We supply gripping components to builders of assembly machines and robot cells. They ask for a pneumatic three-jaw centric gripper for round parts, one that keeps its hold when the air fails.

1. Volume: 1,000 a year. This is an upper-middle product: price counts, but accuracy and long service count more.
2. Motion: three jaws close together on the centre, 8 mm each, within 0.1 s.
3. Grip: 1,000 N in total at 6 bar, 20 mm above the finger faces. Parts weigh up to 5 kg and are held by friction (0.1) with a safety of 2. If the air fails, a gripped part at rest must stay held.
4. Air: filtered, 4 to 6.5 bar, switched by an outside valve; proof pressure 8 bar. Feed by M5 side fittings or, without hoses, through the mounting face.
5. Size: body within 90 mm diameter, open jaws within a 115 mm circle, 75 mm high overall, at most 1.2 kg without fingers.
6. Mounting: three equally spaced screws on a 70 mm circle, M8 from behind or M6 from the front. Two opposite 5 mm dowels on the same circle, 30° from the nearest screws, stand 10 mm out of the adapter. The adapter has a central recess, 60 mm across and 20 mm deep.
7. Fingers: two M5 screws 16 mm apart. Between them is a 6 mm cross key, 2.8 mm high, with a 5 mm locating bore.
8. Accessories: a pressure star on three 8 mm pins, on a 39 mm circle between the jaws. Customers add their own inductive switches at any jaw.
9. Duty: dry factory air, three shifts, a cycle every few seconds; IP40.
10. Service: on a bench with hexagon keys, with no part flying out.
11. The maker is a general precision shop with sheet cutting, turning, grinding, milling and printing. It buys castings, forgings, extrusions, mouldings, gears, wire parts, heat treatment, coatings and standard parts.

---

**What the grip demands**

1. **Two load cases.** A 5 kg part weighs 49 N. At a friction of 0.1 and a safety of 2 it needs 49 / 0.1 × 2 = 981 N, which agrees with the 1,000 N asked for. With the air gone and the part at rest, it needs 490 N with no safety. That second case sizes the springs and the gearing.

**One piston, three jaws**

2. **A central wedge.** Three radial cylinders would each need a 27 mm bore for 333 N at 6 bar, before friction, and a second mechanism to keep them in step. One piston on the centre axis with a three-armed wedge does both jobs. Each arm ends in a T-head in an inclined slot of its jaw, so it pushes the jaw out and pulls it in.

3. **Ramps at 40° to the axis.** The jaw moves tan 40° = 0.839 mm per millimetre of piston, so 8 mm takes a 9.53 mm stroke. At 20° the stroke would be 22 mm, and the extra 12 mm alone would break the height limit. At 45° the springs chosen below would hold only 415 N.

4. **A 55 mm bore.** Closing air gives π/4 × (55² − 12²) × 0.6 = 1,358 N at 6 bar. Opening at 4 bar gives 950 N against 630 N of spring, which leaves 320 N. A 50 mm bore would leave 155 N. A 60 mm bore would leave 1 mm to the M8 mounting threads.

**Holding without air**

5. **Two springs, one inside the other.** They push the piston down, which closes the jaws: 415 N closed and 630 N open. One 44 mm spring of 5 mm wire with this rate would be 34 mm long when solid, but only 24 mm is left when open. In 4.5 mm wire it would fit, but work at about 810 MPa. The pair, 44 mm across in 4 mm wire and 34 mm in 3.2 mm wire, stays below 700 MPa.

6. **A pot in the adapter's recess.** The piston is a cup that holds the springs. Its skirt runs in a pot 56 mm across and 16 mm deep below the flange, so only 48.5 mm stands above the mounting face.

**Keeping the piston straight and stopping it**

7. **Two guides, far apart.** The rod runs in a PTFE-lined bush, 12 × 14 × 10, and the skirt on a PTFE ring. Their middles are 26.5 mm apart closed and 17 mm open. No aluminium slides on aluminium.

8. **Stops at the piston.** Its pad lands on the pot's floor and its hub on the housing's collar. The wedge stays 0.4 mm off its pocket and just under 0.4 mm off the centre cover.

**Hooks and jaw guides**

9. **Hardened hooks.** At 6.5 bar with the jaws open, the piston pulls with 1,471 + 630 = 2,101 N. Each hook carries 2,101 / 3 / (sin 40° + 0.1 cos 40°) = 974 N square to its ramp. The lips overlap by 2 × 1.6 mm over about 7.3 mm, so they bear 42 MPa. The weakest section is the 2 mm wall beside the jaw's slot, at about 250 MPa in bending and tension. Case-hardened 16MnCr5 suits the wear; fatigue at the slot's 0.5 mm root radius has to be worked out.

10. **Jaws directly in the housing.** A 23 × 9 mm T-slot guides each foot over about 32 mm closed and 24 mm open. The largest grip, an estimated 517 N a jaw, acts 28 mm above the middle of the foot: 14.5 Nm. Over the open guide that is about 13 MPa mean on the lips, before the hook's helpful downward pull. If the pressure rises evenly towards the guide's ends, it peaks at about 1.5 times that. Whether hard-anodised 7075 lasts under it isn't shown. Wear can't be adjusted out, so if a life test shows too much, the slots need liners.

**Air and customer interfaces**

11. **Two ways in.** Each M5 side port meets a 2.5 mm passage to the mounting face. A full stroke in 0.1 s moves 22.6 cm³, or 46 m/s in the passage. As delivered, the side ports are plugged and O-rings sit at the base ports. For hoses, fittings replace the plugs and M3 set screws shut the base. The gripper itself has no cables.

12. **Seats for accessories.** Under each jaw the housing has a 32 × 5 mm slot and an M4 thread for a switch bracket. The jaw has a dovetail for the switch cam. Three M5 threads clamp the pressure star's pins.

**Making a thousand a year**

All main pieces are cut from stock; the volume doesn't call for casting or forging tools, and bar gives sound walls for pressure.
- **Housing:** 7075, turned and milled, with mouth, cylinder and bush seat bored in one chucking so that they align. The T-slots run out at the rim and into a central well, which gives the cutter a way in and out. Hard anodised.
- **Base cover and piston:** 7075, turned and anodised. Guide bore and spigot share one chucking, as do the piston's seal groove and rod pilot.
- **Jaws:** milled, hook slot cut with a T-slot cutter, hardened, then ground where they slide or locate.
- **Wedge:** turned with its rod, milled into arms, hardened and ground. The rod has a grinding relief under the arms.
- **Locating pins:** C45, turned, hardened and ground.
- **Centre cover:** laser-cut S235, countersunk.
- **Springs:** coiled, ends closed and ground.
- **Bought:** springs, heat treatment, coatings, bush, guide ring, X-ring, O-rings, screws, sealing washer, dowels and plugs.

**Assembly and service**

1. Fit the rod seal, bush and two dowels into the housing.
2. Press the locating pins into the jaws. Slide the jaws in, each 12.2 mm out of its closed place.
3. Drop the wedge in from above. Pushed on, it draws the jaws in. Screw on the centre cover.
4. Turn the housing over and stand the springs on their seats. Fit seal, ring and screw to the piston.
5. Hold one jaw closed and drive the M6 screw. It has 21 mm of thread in the rod against 18.5 mm of spring preload, so it catches with the springs free. Undone, it releases them before it lets go.
6. Fit the base cover; its dowels at 0° and 185° allow one position only. Tighten six M4 screws, then fit plugs and port seals.

**Check against the brief**

- Volume: suits cutting from stock. Price: not costed. Accuracy: not shown; play in the jaw guides (0.08 mm before anodising) and hooks (0.04 mm) has to be carried through to the fingertips.
- Jaw travel: met, 8 mm.
- Stroke time: to be tested; 160 mm/s of piston speed would give 0.06 s.
- Grip: to be tested. Air and springs give at least 1,773 N at the piston; with an estimated 0.73 N at the fingers for each, about 1,290 N.
- Hold without air: to be tested. 415 / 0.839 = 495 N against 490 N is a margin of 1 %, less than springs vary by; friction in the wedge helps. Unless that friction is proved to cover weak springs, the pair needs more force before release. It covers a part at rest only. For an emergency stop in motion the user needs a pressure-holding valve. Closing on springs alone gives an estimated 300 to 460 N, too little for 5 kg. The manual must therefore tell the cell's builder to fit that valve, with a hand vent for service, and a pressure switch that stops the robot from lifting on springs alone. Both add cost to the cell, which the buyer has yet to accept, and how long the trapped air lasts has to be tested.
- Supply of 4 to 6.5 bar: opening at 4 bar has 320 N in hand; to be tested.
- Proof at 8 bar: to be tested. The pot's floor sees 0.75 × 0.8 × 25² / 3.5² = 31 MPa from air, but closed without a part it takes the piston's 1,810 + 415 = 2,225 N. The dividing wall is 2.5 mm thick under the wedge's arms, and the lip over the rod seal 1.5 mm. The stresses from these loads are still to be calculated.
- Size: met. Body 80 mm, 85 mm over the plugs (limit 90); open jaws within 103 mm (115); height 64.5 mm (75).
- Mass: estimated at 1.0 kg; to be weighed.
- Mounting, fingers, star, switches and both air feeds: met. The M8 threads on 70 mm have 6.8 mm cores that pass M6, the dowel holes are 12 mm deep for 10, and the cross slot is 6 × 3 mm for the 2.8 mm key. The finger faces lie 3 mm below the housing's top, so a finger may be no wider than the jaw's 12 mm neck where it stands in the slot; the buyer must be asked if that suits.
- IP40: met. At full opening the jaw's nose stands 6.2 + 8 = 14.2 mm from the axis, and the centre cover reaches 14.7 mm across the full width of each slot. The gap between them is 15.5 - 0.04 - 15 = 0.46 mm high, and 0.2 mm is left at each side of the neck, so a 1 mm wire can't enter. A cover ending at 13.2 mm would leave the nose 1 mm outside its edge, and the wire could pass beside the wedge arm. The longer cover takes 1.5 mm of room from the closed fingers. The slots have no seals.
- Three-shift duty: to be tested. The springs' fatigue margin is modest, an estimated 1.2, to be confirmed from the chosen wire's data.
- Safe service with hexagon keys: met, by the long piston screw: 21 − 18.5 = 2.5 mm of thread still holds when the springs are free.

design.py (build123d, millimetres) builds the pieces and their assembly, and ends with product, the parts list, where each made piece names the folder of its shop programs. Its other words: bodies: what moves as one, the first standing still; joins: how the copies of a body hold; joints: a tree, each at 0 in the pose drawn; flexible: thin and springy; stops: copies that meet at the end of a range; couples: gears, screws, belts and cables; springs: their two ends; order: each copy with the way it comes from, and how far; show: about six seconds of the product at work; carries: the load of its use; yearly: how many are made in a year; spec: the ratings, loads, sizes and flows of such a product; aside: pushed off its place meanwhile; drives: what moves each axis; tools: tool points with their payload.

FILE: design.py
"""Pneumatic three-jaw centric gripper, size 80, with closing springs. It is drawn with its jaws closed."""
from math import atan, cos, degrees, pi, radians, sqrt, tan

from build123d import *


# Layout
JAWS = (270, 30, 150)                           # directions of the jaws
SECTORS = tuple(a + 60 for a in JAWS)           # directions of the facets and mounting holes
JAW_STROKE = 8
RAMP = 40                                       # wedge ramps, from the axis
RATIO = tan(radians(RAMP))                      # jaw travel over piston travel
PISTON_STROKE = JAW_STROKE / RATIO
EDGE, THREAD_EDGE = 0.3, 0.2                    # broken edges, and the mouths of threads
LEAD = 0.5                                      # lead-in chamfers
PITCH = {2.5: 0.45, 3: 0.5, 4: 0.7, 5: 0.8, 6: 1, 8: 1.25}      # ISO metric coarse threads
CORE = {2.5: 2.05, 3: 2.5, 4: 3.3, 5: 4.2, 6: 5, 8: 6.8}        # their tap drills

# Housing: z = 0 is its underside
BODY_D, BODY_H, BODY_BEVEL = 80, 41, 0.4
FACET_R, FACET_ANGLE = 29.7, degrees(atan(sqrt(1 / 2)))         # square to each other, like the corner of a cube
NECK_SLOT, FOOT_SLOT, FOOT_SLOT_H, SLOT_DEPTH, SLOT_EDGE = 12.4, 23, 9, 15.5, 0.2
SLOT_Z, LIP_H = BODY_H - SLOT_DEPTH, SLOT_DEPTH - FOOT_SLOT_H
LIP_BEVEL = 0.5                                 # clears the fillet of the jaw's neck
WELL_D = 16                                     # where the slots meet
POCKET_W, POCKET_R, POCKET_DEPTH = 10, 15.5, 3  # room for the wedge's arms
POCKET_Z = SLOT_Z - POCKET_DEPTH
BORE_D, BORE_H = 55, 20                         # cylinder, H8, fine-bored and polished to Ra 0.4
MOUTH_D, MOUTH_H, MOUTH_LEAD = 56, 2.6, 1.2     # takes the cover's spigot and leads the piston seal in
BOSS_D, BOSS_Z = 35.5, 18.5                     # centres the outer spring and seats the inner one
COLLAR_D, COLLAR_Z = 27, 7.5                    # hangs from the boss, centres the inner spring and holds the rod's bush
BUSH_BORE, BUSH_D, BUSH_L, BUSH_PRESS = 12, 14, 10, 0.04        # ISO 3547 wrapped bush in an H7 seat
BUSH_TOP = COLLAR_Z + LEAD + BUSH_L
ROD_CLEAR = BUSH_BORE + 0.2                     # the rod touches only bush and seal
ROD_GROOVE_D, ROD_GROOVE_W, ROD_GROOVE_Z = 14.6, 2, 20          # squeezes the rod seal by 12 %
MOUNT_R, MOUNT_THREAD = 35, 8                   # robot flange, PCD 70: M8 from below or M6 from above
MOUNT_THREAD_DEPTH = 14
RECESS_W, RECESS_R, RECESS_Z = 11, 34.5, SLOT_Z
RECESS_BACK = RECESS_R - RECESS_W / 2
STAR_R, STAR_D, STAR_DEPTH = 19.5, 8, 18        # holes for the guide pins of a pressure star
STAR_THREAD, STAR_THREAD_Z = 5, 35              # clamps such a pin
STAR_SINK = 0.6                                 # how far its countersink runs on into the round back of the recess
SENSOR_SLOT_L, SENSOR_SLOT_W, SENSOR_SLOT_Z = 32, 5, 17         # seat for a switch bracket
SENSOR_SLOT_SHIFT = 1.5                         # anticlockwise from the jaw's middle
SENSOR_SLOT_R = 33                              # its floor
SENSOR_FLAT_R, SENSOR_FLAT_Z = 38.7, 3
SENSOR_THREAD, SENSOR_THREAD_Z = 4, 7
SENSOR_THREAD_DEPTH, SENSOR_DRILL_DEPTH = 6, 8

# Air: direction and height of each port. A passage runs down from each to the base
PORT_SPREAD = 16
PORT_A = (SECTORS[0] - PORT_SPREAD, 5)          # under the piston: opens
PORT_B = (SECTORS[0] + PORT_SPREAD, 18)         # over the piston: closes
PORTS = (PORT_A, PORT_B)
PORT_THREAD, PORT_FACE_D, PORT_FACE_R = 5, 9.3, 39.7            # ISO 16030 M5; the face is sunk less than a fitting's gasket is thick
PORT_THREAD_DEPTH, PORT_DRILL_DEPTH = 5, 8.3
PASSAGE_D, PASSAGE_R = 2.5, 33.4                # wide enough for a stroke in 0.08 s
NOTCH_D, NOTCH_W, NOTCH_Z = 16, 1.5, 1          # leads from passage A into the mouth, below the cylinder
NOTCH_R, NOTCH_ANGLE = 25.8, PORT_A[0] - 3      # its centre, turned away from the mounting thread
ENTRY_SHIFT, ENTRY_L = 0.7, 4.5                 # leads from port B into the cylinder, above the piston seal's travel
BASE_PORT_THREAD, SEAT_D, SEAT_DEPTH = 3, 5, 0.8                # direct feed with O-rings 3 x 1

# Base cover: z = 0 is the bottom of its pot
POT_D, POT_H, FLANGE_T = 56, 16, 5
SEAM_Z = POT_H + FLANGE_T
CAVITY_D, POT_FLOOR = 50, 3.5                   # guides the piston's skirt
FLUTE_D, FLUTE_DEPTH = 8, 0.9                   # three flutes lead the air past the guide ring
FLUTE_R = CAVITY_D / 2 + FLUTE_DEPTH - FLUTE_D / 2
SPIGOT_D, SPIGOT_H = MOUTH_D - 0.06, 2
BASE_GROOVE_D, BASE_GROOVE_H = 59.6, 1.2        # for the base seal
MOUNT_CLEAR = 8.4
BASE_SCREWS = tuple(a + side * 15 for a in JAWS for side in (-1, 1))
BASE_SCREW, BASE_SCREW_L, BASE_SCREW_R = 4, 12, 34.5
BASE_CLEAR, BASE_SINK, BASE_HEAD = 4.5, 9.2, 8.96               # ISO 10642 M4
BASE_THREAD_DEPTH, BASE_DRILL_DEPTH = 8.5, 11
DOWELS = (0, 185)                               # unevenly spaced, so that the cover goes on one way only
LOCATORS = (60, 240)                            # 5 H7 holes for the dowels of the robot's flange
DOWEL_D, DOWEL_L, DOWEL_DEPTH, DOWEL_CLEAR = 5, 10, 7, 5.2
DOWEL_PRESS = 0.02
DOWEL_PILOT, DOWEL_PILOT_DEPTH = 4.8, 8

# Base jaw: x is the distance from the gripper's axis when closed, z = 0 is its sole
GUIDE_PLAY = 0.08                               # before the housing is hard anodised
FOOT_W, FOOT_H, FOOT_BEVEL = FOOT_SLOT - GUIDE_PLAY, FOOT_SLOT_H - GUIDE_PLAY, 1
NECK_W, JAW_H, NOSE_H = 12, 12.5, 15
NECK_FILLET = 0.5
STEP_X, END_X = 16, 42
NOSE_X, HOOK_TOP = 6.2, JAW_H                   # the nose stands back from the flat tops of the lips, so that the wedge drops onto them
TIP_X, TIP_W = 2.6, 7                           # the inner end is a blunt point of 120 degrees, which clears the next jaws
FOOT_X = TIP_X + (FOOT_W - TIP_W) / 2 * tan(radians(30))
PIN_X, FINGER_PITCH, FINGER_THREAD = 29, 16, 5  # finger face: two M5 and a cross slot
FINGER_DEPTH = 11.2                             # of those threads; their cores go through
CROSS_W, CROSS_DEPTH = 6, 3
DOVETAIL_W, DOVETAIL_H, DOVETAIL_ANGLE = 13, 3, 60              # takes a switch cam
DOVETAIL_X = 31                                 # centre of its round end
CAM_THREAD, CAM_X, CAM_Z = 2.5, END_X - 2.2, 2  # clamps the cam
CAM_THREAD_DEPTH = 7.5
JAW_Z = SEAM_Z + SLOT_Z + GUIDE_PLAY / 2

# Locating pin: z = 0 is its shoulder
PIN_D, PIN_H, PIN_DOME = 5, 2.8, 1.3
PIN_HOLE, PIN_PRESS, PIN_L = 4, 0.02, 5
PIN_RELIEF_D, PIN_RELIEF_W = 3.7, 0.8           # grinding relief

# Wedge hook: z = 0 is the underside of its arms
ARMS = tuple((a - JAWS[0]) % 360 for a in JAWS)  # one for each jaw
WEDGE_D, WEDGE_H, WEDGE_GAP = 36, 8.2, 0.4
WEDGE_Z = SEAM_Z + POCKET_Z + WEDGE_GAP
HEAD_W, WEB_W, ARM_FILLET = 7.2, 3.2, 10
HEAD_X = 20.2                                   # where the face of a T-head meets z = 0
HOOK_GROOVE, HOOK_PLAY, LIP_T = 2.6, 0.04, 2.3  # square to the ramp, between ground faces
HEAD_T, BACK_GROOVE = HOOK_GROOVE - HOOK_PLAY, LIP_T + 0.3
HOOK_FILLET, HOOK_LEAD, HOOK_SIDE = 0.5, 0.4, 0.4               # root radii, lead-ins and play at each side
HOOK_SLOT_W, THROAT_W = HEAD_W + 2 * HOOK_SIDE, WEB_W + 2 * HOOK_SIDE       # in the jaw
HOOK_X = HEAD_X - (JAW_Z - WEDGE_Z) * RATIO + HOOK_PLAY / 2 / cos(radians(RAMP))      # where the floor of the jaw's hook slot meets its sole
ROD_D, ROD_LEAD = BUSH_BORE - 0.04, 1.5
RELIEF_D, RELIEF_W = 11.4, 1.2                  # grinding relief
ROD_THREAD, ROD_THREAD_DEPTH, ROD_DRILL_DEPTH = 6, 23, 26

# Piston: z = 0 is the pad on which it stops in the pot. Only its guide ring and its seal touch the walls
PISTON_D, SKIRT_D, CUP_D, HUB_D = BORE_D - 0.3, CAVITY_D - 0.8, 44.6, COLLAR_D
PAD_H, CUP_FLOOR = 0.5, 4
SEAL_Z, RIM_H, SEAL_GROOVE_D, SEAL_GROOVE_W = 23.3, 5.4, 50.4, 3            # squeezes the X-ring by 12 %
RING_Z, RING_W, RING_T, RING_GROOVE_D, RING_GROOVE_W = 4, 4, 1.51, 46.9, 4.2        # guide strip 4 x 1.55 at its least thickness
RING_GAP = 2
HUB_H = SEAM_Z + COLLAR_Z - POT_FLOOR - PISTON_STROKE           # the hub stops on the collar
PILOT_D, PILOT_DEPTH = BUSH_BORE, 5
PISTON_CLEAR, PISTON_SINK, PISTON_SINK_DEPTH, PISTON_SCREW_L = 6.6, 11.5, 7.5, 25     # 21 mm of the screw's thread hold in the rod
PISTON_HEAD_D, PISTON_HEAD_H = 10, 6            # ISO 4762 M6
WASHER_D, WASHER_BORE, WASHER_T = 11, 6.7, 1
ROD_L = WEDGE_Z - (POT_FLOOR + HUB_H - PILOT_DEPTH)

# Closing springs, one inside the other, each centred at both ends: outer diameter, wire, active coils, free and fitted length.
# Together they give 415 N closed and 630 N open; the wire of each works between 450 and 690 MPa. They are preloaded by 18.5 and 18 mm
SPRING_Z = POT_FLOOR + CUP_FLOOR
OUTER_SPRING = (44, 4, 3, 52, SEAM_Z + BORE_H - SPRING_Z)
INNER_SPRING = (34, 3.2, 4, 50, SEAM_Z + BOSS_Z - SPRING_Z)

# Centre cover: z = 0 is its underside
LID_D, LID_T = 33, 2.5
LID_FLAT, LID_STAR_FLAT = 14.7, 15              # over the slots, past the noses of the open jaws, and beside the star holes
LID_DIMPLE_D, LID_DIMPLE_DEPTH = 8, 0.2
LID_SCREW, LID_SCREW_L, LID_SCREW_R, LID_CLEAR, LID_SINK = 3, 6, 10.75, 3.4, 7.5
LID_HEAD_D, LID_HEAD_RIM = 5.7, 0.3             # DIN 7991 M3
LID_HEAD_H = LID_HEAD_RIM + (LID_HEAD_D - LID_SCREW) / 2
TOP_Z = SEAM_Z + BODY_H

# Bought seals, bore and cord, and plugs
PISTON_SEAL, ROD_SEAL, BASE_SEAL, PORT_SEAL = (48.9, 2.62), (11.8, 1.5), (56, 1.5), (3, 1)
PLUG_HEAD_D, PLUG_HEAD_H = 8, 2.5
PLUG_L = 4

BASE = (Align.CENTER, Align.CENTER, Align.MIN)
OUTWARD = (Align.MIN, Align.CENTER)


def way(angle):
    """The level direction at that angle."""
    return Vector(1, 0, 0).rotate(Axis.Z, angle)


def polar(radius, angle, z=0):
    return way(angle) * radius + Vector(0, 0, z)


def wall_plane(radius, angle, z):
    """A plane that faces away from the axis, with its y upward."""
    return Plane(polar(radius, angle, z), x_dir=way(angle + 90), z_dir=way(angle))


def underside(radius, angle, z=0):
    """A plane that faces down."""
    return Plane(polar(radius, angle, z), z_dir=(0, 0, -1))


def ramp_section(x, angle=0):
    """A plane across a ramp that meets z = 0 at x: its x is square to the ramp, outward, and its z runs up the ramp."""
    return Plane(polar(x, angle), x_dir=way(angle) + Vector(0, 0, RATIO), z_dir=Vector(0, 0, 1) - way(angle) * RATIO)


def tapped_hole(size, thread_depth, drill_depth):
    """A blind thread with a chamfered mouth, at the current locations."""
    CounterSinkHole(size / 2, size / 2 + THREAD_EDGE, thread_depth, 90)
    Hole(CORE[size] / 2, drill_depth)


def make_housing():
    r, mouth, boss, collar, seat = BODY_D / 2, MOUTH_D / 2, BOSS_D / 2, COLLAR_D / 2, BUSH_D / 2
    with BuildPart() as housing:
        # round body with cylinder, spring boss, collar, the seat of the bush and the groove of the rod seal
        with BuildSketch(Plane.XZ):
            Polygon((mouth + EDGE, 0), (r - EDGE, 0), (r, EDGE), (r, BODY_H), (ROD_CLEAR / 2, BODY_H), (ROD_CLEAR / 2, BUSH_TOP),
                    (seat, BUSH_TOP), (seat, COLLAR_Z + LEAD), (seat + LEAD, COLLAR_Z), (collar - LEAD, COLLAR_Z), (collar, COLLAR_Z + LEAD),
                    (collar, BOSS_Z), (boss - LEAD, BOSS_Z), (boss, BOSS_Z + LEAD), (boss, BORE_H), (BORE_D / 2, BORE_H),
                    (BORE_D / 2, MOUTH_H + MOUTH_LEAD), (mouth, MOUTH_H), (mouth, EDGE), align=None)
            with Locations((0, ROD_GROOVE_Z)):
                Rectangle(ROD_GROOVE_D / 2, ROD_GROOVE_W, align=OUTWARD, mode=Mode.SUBTRACT)
        revolve(axis=Axis.Z)

        # three facets with their mounting recesses, bevelled all round
        fall = (r + 1 - FACET_R) / tan(radians(FACET_ANGLE))
        for a in SECTORS:
            with BuildSketch(Plane(origin=(0, 0, BODY_H), x_dir=way(a), z_dir=way(a - 90))):
                Polygon((FACET_R, 0), (r + 1, -fall), (r + 1, 0), align=None)
            extrude(amount=r, both=True, mode=Mode.SUBTRACT)
        with BuildSketch(Plane.XY.offset(RECESS_Z)):
            with PolarLocations(RECESS_R + RECESS_W / 2, 3, SECTORS[0]):
                SlotCenterToCenter(RECESS_W, RECESS_W)
        extrude(amount=BODY_H, mode=Mode.SUBTRACT)
        facets = [f for f in housing.faces().filter_by(GeomType.PLANE) if 0.1 < f.normal_at().Z < 0.9]
        top = housing.faces().sort_by(Axis.Z)[-1]
        chamfer({*top.outer_wire().edges(), *(e for f in facets for e in f.edges())}, BODY_BEVEL)

        # T-slots
        for a in JAWS:
            with BuildSketch(wall_plane(0, a, SLOT_Z)):
                Rectangle(FOOT_SLOT, FOOT_SLOT_H, align=(Align.CENTER, Align.MIN))
                Rectangle(NECK_SLOT, SLOT_DEPTH, align=(Align.CENTER, Align.MIN))
                with Locations((0, FOOT_SLOT_H)):
                    Trapezoid(NECK_SLOT + 2 * LIP_BEVEL, LIP_BEVEL, 45, align=(Align.CENTER, Align.MIN))
                with Locations((0, SLOT_DEPTH)):
                    Trapezoid(NECK_SLOT + 2 * SLOT_EDGE, SLOT_EDGE, 45, rotation=180, align=(Align.CENTER, Align.MIN))
            extrude(amount=r + 1, mode=Mode.SUBTRACT)

        # wedge room
        with BuildSketch(Plane.XY.offset(POCKET_Z)):
            Circle(WELL_D / 2)
            with PolarLocations(POCKET_R / 2, 3, JAWS[0]):
                SlotCenterToCenter(POCKET_R, POCKET_W)
        extrude(amount=POCKET_DEPTH, mode=Mode.SUBTRACT)
        with Locations((0, 0, BODY_H)):
            Hole(WELL_D / 2, SLOT_DEPTH)
        with Locations((0, 0, POCKET_Z)):
            CounterSinkHole(ROD_CLEAR / 2, ROD_CLEAR / 2 + EDGE, 1, 90)

        # mounting holes
        with Locations(*[polar(MOUNT_R, a, RECESS_Z) for a in SECTORS]):
            CounterSinkHole(CORE[MOUNT_THREAD] / 2, CORE[MOUNT_THREAD] / 2 + THREAD_EDGE, RECESS_Z, 90)
        with Locations(*[underside(MOUNT_R, a) for a in SECTORS]):
            Hole(MOUNT_THREAD / 2, MOUNT_THREAD_DEPTH)

        # top face: star holes with their clamping threads, and the threads of the centre cover
        with Locations((0, 0, BODY_H)):
            with PolarLocations(STAR_R, 3, SECTORS[0]):
                CounterSinkHole(STAR_D / 2, STAR_D / 2 + THREAD_EDGE, STAR_DEPTH, 90)
            with PolarLocations(LID_SCREW_R, 3, SECTORS[0]):
                CounterSinkHole(LID_SCREW / 2, LID_SCREW / 2 + THREAD_EDGE, LIP_H + 1, 90)
        with Locations(*[wall_plane(RECESS_BACK + STAR_SINK, a, STAR_THREAD_Z) for a in SECTORS]):
            CounterSinkHole(STAR_THREAD / 2, STAR_THREAD / 2 + THREAD_EDGE + STAR_SINK, RECESS_BACK - STAR_R, 90)

        # sensor seats
        for a in JAWS:
            with BuildSketch(wall_plane(SENSOR_SLOT_R, a, SENSOR_SLOT_Z)):
                with Locations((SENSOR_SLOT_SHIFT, 0)):
                    SlotOverall(SENSOR_SLOT_L, SENSOR_SLOT_W)
            extrude(amount=r, mode=Mode.SUBTRACT)
            with BuildSketch(wall_plane(SENSOR_FLAT_R, a, SENSOR_FLAT_Z)):
                Rectangle(SENSOR_SLOT_L, SENSOR_SLOT_Z - SENSOR_FLAT_Z, align=(Align.CENTER, Align.MIN))
            extrude(amount=r, mode=Mode.SUBTRACT)
        with Locations(*[wall_plane(SENSOR_FLAT_R, a, SENSOR_THREAD_Z) for a in JAWS]):
            tapped_hole(SENSOR_THREAD, SENSOR_THREAD_DEPTH, SENSOR_DRILL_DEPTH)

        # air ports, their passages down to the base, and their ways into the cylinder
        for a, z in PORTS:
            with Locations(wall_plane(r, a, z)):
                Hole(PORT_FACE_D / 2, r - PORT_FACE_R)
            with Locations(wall_plane(PORT_FACE_R, a, z)):
                tapped_hole(PORT_THREAD, PORT_THREAD_DEPTH, PORT_DRILL_DEPTH)
            with Locations(underside(PASSAGE_R, a)):
                Hole(PASSAGE_D / 2, z)
        with Locations(polar(NOTCH_R, NOTCH_ANGLE, NOTCH_Z)):
            Cylinder(NOTCH_D / 2, NOTCH_W, align=BASE, mode=Mode.SUBTRACT)
        with Locations(wall_plane(PORT_FACE_R - PORT_DRILL_DEPTH, PORT_B[0], PORT_B[1] + ENTRY_SHIFT)):
            Hole(PASSAGE_D / 2, ENTRY_L)

        # underside: threads of the base cover, tight holes for its dowels, and locating holes
        with Locations(*[underside(BASE_SCREW_R, a) for a in BASE_SCREWS]):
            tapped_hole(BASE_SCREW, BASE_THREAD_DEPTH, BASE_DRILL_DEPTH)
        for angles, d in ((DOWELS, DOWEL_D - DOWEL_PRESS), (LOCATORS, DOWEL_D)):
            with Locations(*[underside(MOUNT_R, a) for a in angles]):
                CounterSinkHole(d / 2, DOWEL_D / 2 + EDGE, DOWEL_DEPTH, 90)
                Hole(DOWEL_PILOT / 2, DOWEL_PILOT_DEPTH)
    return housing.part


def make_base_jaw():
    foot, neck = FOOT_W / 2, NECK_W / 2
    with BuildPart() as jaw:
        # neck with the tops of the lips, raised nose and cross slot
        with BuildSketch(Plane.XZ):
            Polygon((0, 0), (END_X, 0), (END_X, JAW_H), (STEP_X, JAW_H), (STEP_X, NOSE_H), (NOSE_X, NOSE_H), (NOSE_X, HOOK_TOP), (0, HOOK_TOP), align=None)
            with Locations((PIN_X, JAW_H)):
                Rectangle(CROSS_W, 2 * CROSS_DEPTH, mode=Mode.SUBTRACT)
        extrude(amount=neck, both=True)
        *_, lands, nose = jaw.faces().filter_by(Axis.Z).group_by(Axis.Z)
        chamfer([*lands.sort_by(Axis.X)[-1].edges(), *nose.edges()], EDGE)

        # foot, blended into the neck and bevelled along its upper edges
        with BuildSketch():
            Rectangle(END_X, FOOT_W, align=OUTWARD)
        extrude(amount=FOOT_H + NECK_FILLET)
        with BuildSketch(Plane.YZ):
            with Locations((-neck - foot, FOOT_H + neck), (neck + foot, FOOT_H + neck)):
                RectangleRounded(FOOT_W, NECK_W, NECK_FILLET)
            with Locations((-foot, FOOT_H), (foot, FOOT_H)):
                RegularPolygon(FOOT_BEVEL, 4)
        extrude(amount=END_X, mode=Mode.SUBTRACT)

        # pointed inner end
        with BuildSketch():
            Polygon((0, -foot), (FOOT_X, -foot), (TIP_X, -TIP_W / 2), (TIP_X, TIP_W / 2), (FOOT_X, foot), (0, foot), align=None)
        extrude(amount=NOSE_H, mode=Mode.SUBTRACT)

        # inclined face with the T-slot for the wedge hook, and a lead-in on its throat
        with BuildSketch(ramp_section(HOOK_X)):
            RectangleRounded(HOOK_GROOVE, HOOK_SLOT_W, HOOK_FILLET, align=(Align.MAX, Align.CENTER))
            Rectangle(HOOK_GROOVE + LIP_T, THROAT_W, align=(Align.MAX, Align.CENTER))
            with Locations((-HOOK_GROOVE - LIP_T, 0)):
                Rectangle(NOSE_H, 2 * FOOT_W, align=(Align.MAX, Align.CENTER))
        extrude(amount=2 * NOSE_H, both=True, mode=Mode.SUBTRACT)
        with BuildSketch(Plane.YZ):
            with Locations((-THROAT_W / 2, HOOK_TOP), (THROAT_W / 2, HOOK_TOP)):
                RegularPolygon(HOOK_LEAD, 4)
        extrude(amount=NOSE_X - 1, mode=Mode.SUBTRACT)

        # dovetail for a switch cam
        mouth = DOVETAIL_W / 2 - DOVETAIL_H / tan(radians(DOVETAIL_ANGLE))
        with BuildSketch(Plane.YZ.offset(DOVETAIL_X)):
            Polygon((-mouth, 0), (mouth, 0), (DOVETAIL_W / 2, DOVETAIL_H), (-DOVETAIL_W / 2, DOVETAIL_H), align=None)
        extrude(amount=END_X, mode=Mode.SUBTRACT)
        with Locations((DOVETAIL_X, 0, 0)):
            Cone(mouth, DOVETAIL_W / 2, DOVETAIL_H, align=BASE, mode=Mode.SUBTRACT)

        # finger threads, pin hole and the cam's clamping threads
        with Locations((PIN_X, 0, JAW_H)):
            with GridLocations(FINGER_PITCH, 0, 2, 1):
                tapped_hole(FINGER_THREAD, FINGER_DEPTH, JAW_H)
        with Locations((PIN_X, 0, JAW_H - CROSS_DEPTH)):
            CounterSinkHole(PIN_HOLE / 2, PIN_HOLE / 2 + EDGE, JAW_H, 90)
        with Locations(*[Plane((CAM_X, side * foot, CAM_Z), z_dir=(0, side, 0)) for side in (-1, 1)]):
            Hole(CAM_THREAD / 2, CAM_THREAD_DEPTH)
    return jaw.part


def make_locating_pin():
    r, shank, relief = PIN_D / 2, (PIN_HOLE + PIN_PRESS) / 2, PIN_RELIEF_D / 2
    dome = (r ** 2 + PIN_DOME ** 2) / (2 * PIN_DOME)
    with BuildPart() as pin:
        with BuildSketch(Plane.XZ):
            with BuildLine():
                Polyline((0, PIN_H), (0, -PIN_L), (shank - EDGE, -PIN_L), (shank, 2 * EDGE - PIN_L), (shank, -PIN_RELIEF_W),
                         (relief, -PIN_RELIEF_W), (relief, 0), (r, 0), (r, PIN_H - PIN_DOME))
                RadiusArc((r, PIN_H - PIN_DOME), (0, PIN_H), -dome)
            make_face()
        revolve(axis=Axis.Z)
    return pin.part


def make_wedge_hook():
    r, rod = WEDGE_D / 2, ROD_D / 2
    with BuildPart() as wedge:
        # three arms, with a lead-in under their ends
        with BuildSketch() as arms:
            with PolarLocations(0, 3):
                Rectangle(WEDGE_D, HEAD_W, align=OUTWARD)
            fillet(arms.vertices().sort_by_distance((0, 0, 0))[:3], ARM_FILLET)
        extrude(amount=WEDGE_H)
        with BuildSketch(Plane.XZ):
            Polygon((0, 0), (r - HOOK_LEAD, 0), (r, HOOK_LEAD), (r, WEDGE_H), (0, WEDGE_H), align=None)
        revolve(axis=Axis.Z, mode=Mode.INTERSECT)

        # on each arm a ramp, two grooves that leave a T-head on a web, and lead-ins under the head's sides
        for a in ARMS:
            with BuildSketch(ramp_section(HEAD_X, a)):
                Rectangle(WEDGE_H, 2 * HEAD_W, align=OUTWARD)
                with Locations((-HEAD_T - BACK_GROOVE / 2, 0)):
                    with GridLocations(0, WEB_W + HEAD_W / 2, 1, 2):
                        RectangleRounded(BACK_GROOVE, HEAD_W / 2, HOOK_FILLET)
            extrude(amount=2 * WEDGE_H, both=True, mode=Mode.SUBTRACT)
            with BuildSketch(wall_plane(HEAD_X, a, 0)):
                with GridLocations(HEAD_W, 0, 2, 1):
                    RegularPolygon(HOOK_LEAD, 4)
            extrude(amount=-2 * HEAD_T, mode=Mode.SUBTRACT)

        # rod, with a lead-in for its seal and the thread of the piston screw
        with BuildSketch(Plane.XZ):
            Polygon((0, 0), (0, -ROD_L), (rod - LEAD, -ROD_L), (rod, ROD_LEAD - ROD_L), (rod, -RELIEF_W),
                    (RELIEF_D / 2, -RELIEF_W), (RELIEF_D / 2, 0), align=None)
        revolve(axis=Axis.Z)
        with Locations(underside(0, 0, -ROD_L)):
            tapped_hole(ROD_THREAD, ROD_THREAD_DEPTH, ROD_DRILL_DEPTH)
    return wedge.part


def make_piston():
    r, skirt, cup, hub, low, high = PISTON_D / 2, SKIRT_D / 2, CUP_D / 2, HUB_D / 2, SEAL_Z - RIM_H / 2, SEAL_Z + RIM_H / 2
    with BuildPart() as piston:
        # stop pad, skirt with the groove of the guide ring, rim with the groove of the seal, spring pocket and hub
        with BuildSketch(Plane.XZ):
            Polygon((0, 0), (hub, 0), (hub + PAD_H, PAD_H), (skirt - LEAD, PAD_H), (skirt, PAD_H + LEAD), (skirt, low),
                    (r - EDGE, low), (r, low + EDGE), (r, high - LEAD), (r - LEAD, high), (cup + LEAD, high), (cup, high - LEAD),
                    (cup, CUP_FLOOR), (hub, CUP_FLOOR), (hub, HUB_H - LEAD), (hub - LEAD, HUB_H), (0, HUB_H), align=None)
            with Locations((RING_GROOVE_D / 2, RING_Z)):
                Rectangle(r, RING_GROOVE_W, align=OUTWARD, mode=Mode.SUBTRACT)
            with Locations((SEAL_GROOVE_D / 2, SEAL_Z)):
                Rectangle(r, SEAL_GROOVE_W, align=OUTWARD, mode=Mode.SUBTRACT)
        revolve(axis=Axis.Z)

        # pilot for the rod, and the seat of its screw
        with Locations((0, 0, HUB_H)):
            CounterSinkHole(PILOT_D / 2, PILOT_D / 2 + LEAD, PILOT_DEPTH, 90)
        with Locations(underside(0, 0)):
            CounterSinkHole(PISTON_SINK / 2, PISTON_SINK / 2 + LEAD, PISTON_SINK_DEPTH, 90)
            Hole(PISTON_CLEAR / 2, HUB_H)
    return piston.part


def make_base_cover():
    r, pot, spigot, cavity, top = BODY_D / 2, POT_D / 2, SPIGOT_D / 2, CAVITY_D / 2, SEAM_Z + SPIGOT_H
    with BuildPart() as cover:
        # pot, flange, the groove of the base seal, and spigot
        with BuildSketch(Plane.XZ):
            Polygon((0, 0), (pot - LEAD, 0), (pot, LEAD), (pot, POT_H), (r - EDGE, POT_H), (r, POT_H + EDGE), (r, SEAM_Z - EDGE), (r - EDGE, SEAM_Z),
                    (BASE_GROOVE_D / 2, SEAM_Z), (BASE_GROOVE_D / 2, SEAM_Z - BASE_GROOVE_H), (spigot, SEAM_Z - BASE_GROOVE_H), (spigot, top - LEAD), (spigot - LEAD, top),
                    (cavity + LEAD, top), (cavity, top - LEAD), (cavity, POT_FLOOR), (0, POT_FLOOR), align=None)
        revolve(axis=Axis.Z)

        # air flutes
        with Locations(*[polar(FLUTE_R, a, top) for a in SECTORS]):
            Hole(FLUTE_D / 2, top - POT_FLOOR)

        # holes for its own screws, the mounting screws, its own dowels and those of the robot's flange
        with Locations(*[underside(BASE_SCREW_R, a, POT_H) for a in BASE_SCREWS]):
            CounterSinkHole(BASE_CLEAR / 2, BASE_SINK / 2, FLANGE_T, 90)
        with Locations(*[underside(MOUNT_R, a, POT_H) for a in SECTORS]):
            Hole(MOUNT_CLEAR / 2, FLANGE_T)
        with Locations(*[polar(MOUNT_R, a, SEAM_Z) for a in DOWELS + LOCATORS]):
            CounterSinkHole(DOWEL_CLEAR / 2, DOWEL_CLEAR / 2 + EDGE, FLANGE_T, 90)

        # base ports, with an O-ring seat at each end
        with Locations(*[underside(PASSAGE_R, a, POT_H) for a, _ in PORTS]):
            CounterBoreHole(BASE_PORT_THREAD / 2, SEAT_D / 2, SEAT_DEPTH, FLANGE_T)
        with Locations(*[polar(PASSAGE_R, a, SEAM_Z) for a, _ in PORTS]):
            Hole(SEAT_D / 2, SEAT_DEPTH)
    return cover.part


def make_centre_cover():
    with BuildPart() as lid:
        with BuildSketch():
            Circle(LID_D / 2)
            with PolarLocations(LID_FLAT, 3, JAWS[0]):
                Rectangle(LID_D, LID_D, align=OUTWARD, mode=Mode.SUBTRACT)
            with PolarLocations(LID_STAR_FLAT, 3, SECTORS[0]):
                Rectangle(LID_D, LID_D, align=OUTWARD, mode=Mode.SUBTRACT)
        extrude(amount=LID_T)
        chamfer(lid.faces().sort_by(Axis.Z)[-1].edges(), EDGE)
        with Locations((0, 0, LID_T)):
            Hole(LID_DIMPLE_D / 2, LID_DIMPLE_DEPTH)
            with PolarLocations(LID_SCREW_R, 3, SECTORS[0]):
                CounterSinkHole(LID_CLEAR / 2, LID_SINK / 2, LID_T, 90)
    return lid.part


def make_spring(outer, wire, _coils, _free, fitted):
    with BuildPart() as spring:
        with BuildSketch():
            Circle(outer / 2)
            Circle(outer / 2 - wire, mode=Mode.SUBTRACT)
        extrude(amount=fitted)
    return spring.part


def make_closing_spring():
    return make_spring(*OUTER_SPRING)


def make_inner_spring():
    return make_spring(*INNER_SPRING)


def make_socket_screw(size, head, tip, socket, socket_depth):
    """head: its outline (r, z), from the shank to the rim of its top; tip: the z of its point."""
    point, top = 0.6 * PITCH[size], head[-1][1]
    with BuildPart() as screw:
        with BuildSketch(Plane.XZ):
            Polygon((0, top), (0, tip), (size / 2 - point, tip), (size / 2, tip + point), *head, align=None)
        revolve(axis=Axis.Z)
        with BuildSketch(Plane.XY.offset(top)):
            RegularPolygon(socket / 2, 6, major_radius=False)
        extrude(amount=-socket_depth, mode=Mode.SUBTRACT)
    return screw.part


def make_cover_screw():
    head = [(LID_SCREW / 2, -LID_HEAD_H), (LID_HEAD_D / 2, -LID_HEAD_RIM), (LID_HEAD_D / 2, 0)]
    return make_socket_screw(LID_SCREW, head, -LID_SCREW_L, socket=2, socket_depth=1.2)


def make_base_screw():
    head = [(BASE_SCREW / 2, (BASE_SCREW - BASE_HEAD) / 2), (BASE_HEAD / 2, 0)]
    return make_socket_screw(BASE_SCREW, head, -BASE_SCREW_L, socket=2.5, socket_depth=1.8)


def make_piston_screw():
    r = PISTON_HEAD_D / 2
    head = [(ROD_THREAD / 2, 0), (r, 0), (r, PISTON_HEAD_H - LEAD), (r - LEAD, PISTON_HEAD_H)]
    return make_socket_screw(ROD_THREAD, head, -PISTON_SCREW_L, socket=5, socket_depth=3.3)


def make_side_plug():
    r = PLUG_HEAD_D / 2
    head = [(PORT_THREAD / 2, 0), (r, 0), (r, PLUG_HEAD_H - LEAD), (r - LEAD, PLUG_HEAD_H)]
    return make_socket_screw(PORT_THREAD, head, -PLUG_L, socket=2.5, socket_depth=2.2)


def make_sealing_washer():
    with BuildPart() as washer:
        Cylinder(WASHER_D / 2, WASHER_T, align=BASE)
        Hole(WASHER_BORE / 2)
    return washer.part


def make_dowel():
    with BuildPart() as dowel:
        Cylinder(DOWEL_D / 2, DOWEL_L, align=BASE)
        chamfer(dowel.edges().filter_by(GeomType.CIRCLE), LEAD)
    return dowel.part


def make_rod_bush():
    with BuildPart() as bush:
        Cylinder((BUSH_D + BUSH_PRESS) / 2, BUSH_L, align=BASE)
        chamfer(bush.edges().filter_by(GeomType.CIRCLE), EDGE)
        Hole(BUSH_BORE / 2)
    return bush.part


def make_guide_ring():
    with BuildPart() as ring:
        Cylinder(RING_GROOVE_D / 2 + RING_T, RING_W)
        Hole(RING_GROOVE_D / 2)
        with Locations((RING_GROOVE_D / 2, 0, 0)):
            Box(4 * RING_T, RING_GAP, RING_W, mode=Mode.SUBTRACT)
    return ring.part


def make_piston_seal():
    """Four lips, as stretched into their groove."""
    cord = PISTON_SEAL[1]
    with BuildPart() as ring:
        with BuildSketch(Plane.XZ):
            with Locations(((SEAL_GROOVE_D + BORE_D) / 4, 0)):
                RectangleRounded(cord, cord, cord / 6)
                with PolarLocations(0.7 * cord, 4):
                    Circle(0.3 * cord, mode=Mode.SUBTRACT)
        revolve(axis=Axis.Z)
    return ring.part


def make_o_ring(bore, cord):
    with BuildPart() as ring:
        Torus((bore + cord) / 2, cord / 2)
    return ring.part

if __name__ == "__main__":
    jaw, pin, dowel, plug = make_base_jaw(), make_locating_pin(), make_dowel(), make_side_plug()
    cover_screw, base_screw, port_seal = make_cover_screw(), make_base_screw(), make_o_ring(*PORT_SEAL)
    lid_screw_z = TOP_Z + LID_T - (LID_SINK - LID_HEAD_D) / 2 + LID_HEAD_RIM
    washer_z = POT_FLOOR + PISTON_SINK_DEPTH - WASHER_T
    assembly = Compound(children=[
        Location((0, 0, SEAM_Z)) * make_housing(),  # Housing-1
        Location() * make_base_cover(),  # Base cover-1
        Location((0, 0, TOP_Z)) * make_centre_cover(),  # Centre cover-1
        *[Location((0, 0, JAW_Z), a) * jaw for a in JAWS],  # Base jaw
        *[Location(polar(PIN_X, a, JAW_Z + JAW_H - CROSS_DEPTH)) * pin for a in JAWS],  # Locating pin
        Location((0, 0, WEDGE_Z), JAWS[0]) * make_wedge_hook(),  # Wedge hook-1
        Location((0, 0, POT_FLOOR)) * make_piston(),  # Piston-1
        Location((0, 0, SPRING_Z)) * make_closing_spring(),  # Closing spring-1
        Location((0, 0, SPRING_Z)) * make_inner_spring(),  # Inner spring-1
        Location((0, 0, SEAM_Z + BUSH_TOP - BUSH_L)) * make_rod_bush(),  # Rod bush-1
        Location((0, 0, POT_FLOOR + RING_Z)) * make_guide_ring(),  # Guide ring-1
        Location((0, 0, washer_z)) * make_sealing_washer(),  # Sealing washer-1
        Location(underside(0, 0, washer_z)) * make_piston_screw(),  # Piston screw-1
        Location((0, 0, POT_FLOOR + SEAL_Z)) * make_piston_seal(),  # Piston seal-1
        Location((0, 0, SEAM_Z + ROD_GROOVE_Z)) * make_o_ring(*ROD_SEAL),  # Rod seal-1
        Location((0, 0, SEAM_Z - BASE_GROOVE_H / 2)) * make_o_ring(*BASE_SEAL),  # Base seal-1
        *[Location(polar(PASSAGE_R, a, SEAM_Z - SEAT_DEPTH / 2)) * port_seal for a, _ in PORTS],  # Passage seal
        *[Location(polar(PASSAGE_R, a, POT_H + SEAT_DEPTH / 2)) * port_seal for a, _ in PORTS],  # Port seal
        *[Location(polar(MOUNT_R, a, SEAM_Z + DOWEL_DEPTH - DOWEL_L)) * dowel for a in DOWELS],  # Dowel
        *[Location(underside(BASE_SCREW_R, a, POT_H + (BASE_SINK - BASE_HEAD) / 2)) * base_screw for a in BASE_SCREWS],  # Base screw
        *[Location(polar(LID_SCREW_R, a, lid_screw_z)) * cover_screw for a in SECTORS],  # Cover screw
        *[Location(wall_plane(PORT_FACE_R, a, SEAM_Z + z)) * plug for a, z in PORTS],  # Side plug
    ])


def copies(name, count):
    return [f"{name}-{n + 1}" for n in range(count)]


def o_ring(size):
    return {"bought": "ORING {}x{}".format(*size), "material": "rubber NBR", "finish": "black rubber"}


def shank_thread(size, start, end):
    return {"male": True, "d": size, "pitch": PITCH[size], "from": [0, 0, start], "to": [0, 0, end]}


UP, DOWN = [0, 0, 1], [0, 0, -1]
BAR, MOST_BAR, PROOF_BAR = 6, 6.5, 8            # rated, highest and test pressure
GRIP_FORCE, MOST_GRIP = 1000, 1550              # N on the three jaws together: rated, and with springs and highest pressure
FINGER_L, PAYLOAD = 20, 5                       # height of the grip over the finger faces; kg
HOOK_IN = 12.2                                  # how far out the jaws stand when the wedge is dropped onto their lips
CLOSING_FORCE = round(pi / 4 * (BORE_D ** 2 - BUSH_BORE ** 2) * BAR / 10)    # of the air alone

product = {
    "name": "Pneumatic three-jaw centric gripper, size 80, with closing spring",
    "yearly": 1000,
    "pieces": {
        "Housing": {"folder": "housing", "material": "aluminium 7075-T6", "finish": "#80775a anodised aluminium"},
        "Base cover": {"folder": "base_cover", "material": "aluminium 7075-T6", "finish": "#1c1c1e anodised aluminium"},
        "Centre cover": {"folder": "centre_cover", "material": "mild steel S235", "finish": "blackened steel"},
        "Base jaw": {"folder": "base_jaw", "material": "case-hardening steel 16MnCr5", "finish": "blackened steel"},
        "Locating pin": {"folder": "locating_pin", "material": "steel C45", "finish": "#77756f steel"},
        "Wedge hook": {"folder": "wedge_hook", "material": "case-hardening steel 16MnCr5", "finish": "steel"},
        "Piston": {"folder": "piston", "material": "aluminium 7075-T6", "finish": "anodised aluminium"},
        "Closing spring": {"folder": "closing_spring", "material": "spring steel", "finish": "steel"},
        "Inner spring": {"folder": "inner_spring", "material": "spring steel", "finish": "steel"},
        "Rod bush": {"bought": f"ISO 3547 wrapped plain bush {BUSH_BORE} x {BUSH_D} x {BUSH_L}, steel with PTFE lining", "material": "steel", "finish": "zinc steel"},
        "Guide ring": {"bought": f"split piston guide ring {CAVITY_D} x {RING_GROOVE_D} x {RING_W}, bronze-filled PTFE", "material": "PTFE", "finish": "#5b4a36 plastic", "flexible": True},
        "Sealing washer": {"bought": f"bonded sealing washer M{ROD_THREAD}, {WASHER_BORE} x {WASHER_D} x {WASHER_T}, steel with NBR lip", "material": "steel", "finish": "zinc steel"},
        "Piston screw": {"bought": f"ISO4762 M{ROD_THREAD}x{PISTON_SCREW_L}"},
        "Piston seal": {"bought": "X-ring seal {} x {}".format(*PISTON_SEAL), "material": "rubber NBR", "finish": "black rubber"},
        "Rod seal": o_ring(ROD_SEAL),
        "Base seal": o_ring(BASE_SEAL),
        "Passage seal": o_ring(PORT_SEAL),
        "Port seal": o_ring(PORT_SEAL),
        "Dowel": {"bought": f"ISO2338 {DOWEL_D}x{DOWEL_L}"},
        "Base screw": {"bought": f"ISO10642 M{BASE_SCREW}x{BASE_SCREW_L}"},
        "Cover screw": {"bought": f"DIN 7991 countersunk socket screw M{LID_SCREW}x{LID_SCREW_L}", "material": "stainless steel 304", "finish": "stainless steel",
                        "threads": [shank_thread(LID_SCREW, -LID_HEAD_H, -LID_SCREW_L)]},
        "Side plug": {"bought": "pneumatic blanking plug M5 with bonded sealing face", "material": "brass", "finish": "nickel",
                      "threads": [shank_thread(PORT_THREAD, 0, -PLUG_L)]},
    },
    "bodies": {
        "housing": ["Housing-1"],
        "piston": ["Piston-1", "Wedge hook-1", "Piston screw-1", "Sealing washer-1", "Piston seal-1", "Guide ring-1"],
        **{f"jaw {n}": [f"Base jaw-{n}", f"Locating pin-{n}"] for n in (1, 2, 3)},
    },
    "joins": [
        *[[f"Locating pin-{n}", f"Base jaw-{n}", "press"] for n in (1, 2, 3)],
        *[[piece, "Housing-1", "press"] for piece in ["Rod bush-1", *copies("Dowel", 2)]],
        *[[seal, "Base cover-1", "press"] for seal in copies("Port seal", 2)],     # grease keeps them there until the robot's flange clamps them
        ["Piston screw-1", "Wedge hook-1", "glue"],         # medium threadlocker, as on the screws of both covers
        *[[screw, "Housing-1", "glue"] for screw in copies("Base screw", 6) + copies("Cover screw", 3)],
    ],
    "joints": [
        {"name": "piston", "type": "slide", "on": "housing", "moves": "piston", "at": [0, 0, SEAM_Z + BUSH_TOP - BUSH_L / 2], "axis": UP, "range": [0, PISTON_STROKE]},
        *[{"name": f"jaw {n}", "type": "slide", "on": "housing", "moves": f"jaw {n}", "at": polar(PIN_X, a, JAW_Z + FOOT_H / 2), "axis": way(a), "range": [0, JAW_STROKE]}
          for n, a in enumerate(JAWS, 1)],
    ],
    "stops": [
        {"joint": "piston", "at": 0, "between": ["Piston-1", "Base cover-1"]},
        {"joint": "piston", "at": PISTON_STROKE, "between": ["Piston-1", "Housing-1"]},
    ],
    # Each T-head of the wedge pushes its jaw out with its face, and draws it in with its two hooks.
    "couples": [{"follows": f"jaw {n}", "drive": "piston", "ratio": RATIO, "between": [f"Base jaw-{n}", "Wedge hook-1"]} for n in (1, 2, 3)],
    "springs": [{"copy": copy, "from": ["piston", [0, 0, SPRING_Z]], "to": ["housing", [0, 0, SPRING_Z + spring[-1]]]}
                for copy, spring in (("Closing spring-1", OUTER_SPRING), ("Inner spring-1", INNER_SPRING))],
    # Supply: filtered air at 4 to 6.5 bar from an outside 5/2 valve; the gripper has no electrics.
    # The robot's flange feeds base port A to open and base port B to close; both side ports are plugged.
    # For two hoses, fittings take the place of the side plugs, and two M3 set screws shut the base ports.
    # When the air fails, the springs keep a nominal grip of 495 N, friction in the wedge not counted. The rated work at rest needs 490 N: to be tested.
    "drives": [{"joint": "piston", "by": ["Housing-1", "Piston-1"], "rated": CLOSING_FORCE, "peak": round(CLOSING_FORCE * MOST_BAR / BAR), "speed": 160}],
    "tools": [{"on": "Housing-1", "at": [0, 0, JAW_Z + JAW_H + FINGER_L], "payload_kg": PAYLOAD}],
    "order": [
        {"put": ["Housing-1"]},
        # Seals, bores, guides and hooks are greased as they go in
        {"put": ["Rod seal-1"], "from": DOWN, "travel": 25},
        {"put": ["Rod bush-1"], "from": DOWN, "travel": 25},
        {"put": copies("Dowel", 2), "from": DOWN, "travel": 10},
        *[step for n, a in enumerate(JAWS, 1) for step in (
            {"group": f"jaw {n}", "steps": [{"put": [f"Base jaw-{n}"]}, {"put": [f"Locating pin-{n}"], "from": UP, "travel": 10}]},
            {"put": [f"@jaw {n}"], "from": way(a), "travel": 40})],
        # The jaws are left HOOK_IN out of their closed place, within 0.4, one after the other. The wedge drops straight past their noses until its
        # hooks lie on the sloping lips; pushed on, it draws all three jaws in by itself, as it does in work
        {"put": ["Wedge hook-1"], "from": UP, "travel": 50,
         "aside": {"Wedge hook-1": [0, 0, HOOK_IN / RATIO],
                   **{f"{name}-{n}": way(a) * HOOK_IN for n, a in enumerate(JAWS, 1) for name in ("Base jaw", "Locating pin")}}},
        {"put": ["Centre cover-1"], "from": UP, "travel": 10},
        {"put": copies("Cover screw", 3), "from": UP, "travel": 12},
        {"put": ["Inner spring-1"], "from": DOWN, "travel": 35},
        {"put": ["Closing spring-1"], "from": DOWN, "travel": 35},
        {"group": "piston", "steps": [
            {"put": ["Piston-1"]},
            {"put": ["Piston seal-1"], "from": UP, "travel": 10},
            {"put": ["Guide ring-1"], "from": DOWN, "travel": 10},
            {"group": "screw", "steps": [{"put": ["Piston screw-1"]}, {"put": ["Sealing washer-1"], "from": UP, "travel": 30}]},
            {"put": ["@screw"], "from": DOWN, "travel": 35}]},
        # One hand holds a jaw closed, which keeps the wedge down. The screw catches while the springs are still free, and draws the piston in;
        # undone, it lets them off wholly before its last thread comes out
        {"put": ["@piston"], "from": DOWN, "travel": 35},
        {"group": "base", "steps": [
            {"put": ["Base cover-1"]},
            {"put": ["Base seal-1", *copies("Passage seal", 2)], "from": UP, "travel": 6}]},
        {"put": ["@base"], "from": DOWN, "travel": 25},
        {"put": copies("Base screw", 6), "from": DOWN, "travel": 30},
        *[{"put": [f"Side plug-{n}"], "from": way(a), "travel": 10} for n, (a, _) in enumerate(PORTS, 1)],
        {"put": copies("Port seal", 2), "from": DOWN, "travel": 20},
    ],
    "show": [
        {"move": {"piston": PISTON_STROKE}, "seconds": 1.5},
        {"move": {"piston": PISTON_STROKE / 3}, "seconds": 1.5},
        {"move": {"piston": PISTON_STROKE}, "seconds": 1.5},
        {"move": {"piston": 0}, "seconds": 1.5},
    ],
    "carries": [{"on": copies("Base jaw", 3), "newtons": PAYLOAD * 9.81}],
    "spec": {
        "grams": 1000,          # an estimate, with the spring and without fingers
        "ip": 40,
        "mates": [["Housing-1", f"PCD {2 * MOUNT_R}"], ["Housing-1", f"M{PORT_THREAD}"], ["Base jaw-1", f"M{FINGER_THREAD}"]],
        "work": [{"drive": "piston", "by": "fluid", "out": "jaw 1", "travel": JAW_STROKE, "newtons": GRIP_FORCE / 3, "rated": CLOSING_FORCE}],
        "loads": [{"in": "Housing-1", "bar": PROOF_BAR}, {"in": "Base cover-1", "bar": PROOF_BAR},
                  *[{"on": f"Base jaw-{n}", "newtons": MOST_GRIP / 3, "way": way(a), "at": polar(PIN_X, a, JAW_Z + JAW_H + FINGER_L)} for n, a in enumerate(JAWS, 1)]],
        "flows": [
            {"of": "air", "bar": BAR, "in": polar(PASSAGE_R, PORT_A[0], POT_H + 1.5), "out": polar(CAVITY_D / 2 + 1, PORT_A[0] + 180, SEAM_Z + SPIGOT_H + 0.6), "bore": 2},
            {"of": "air", "bar": BAR, "in": polar(PASSAGE_R, PORT_B[0], POT_H + 1.5), "out": [0, BORE_D / 2 - 2.5, SEAM_Z + BORE_H - 4], "bore": 2},
        ],
    },
}
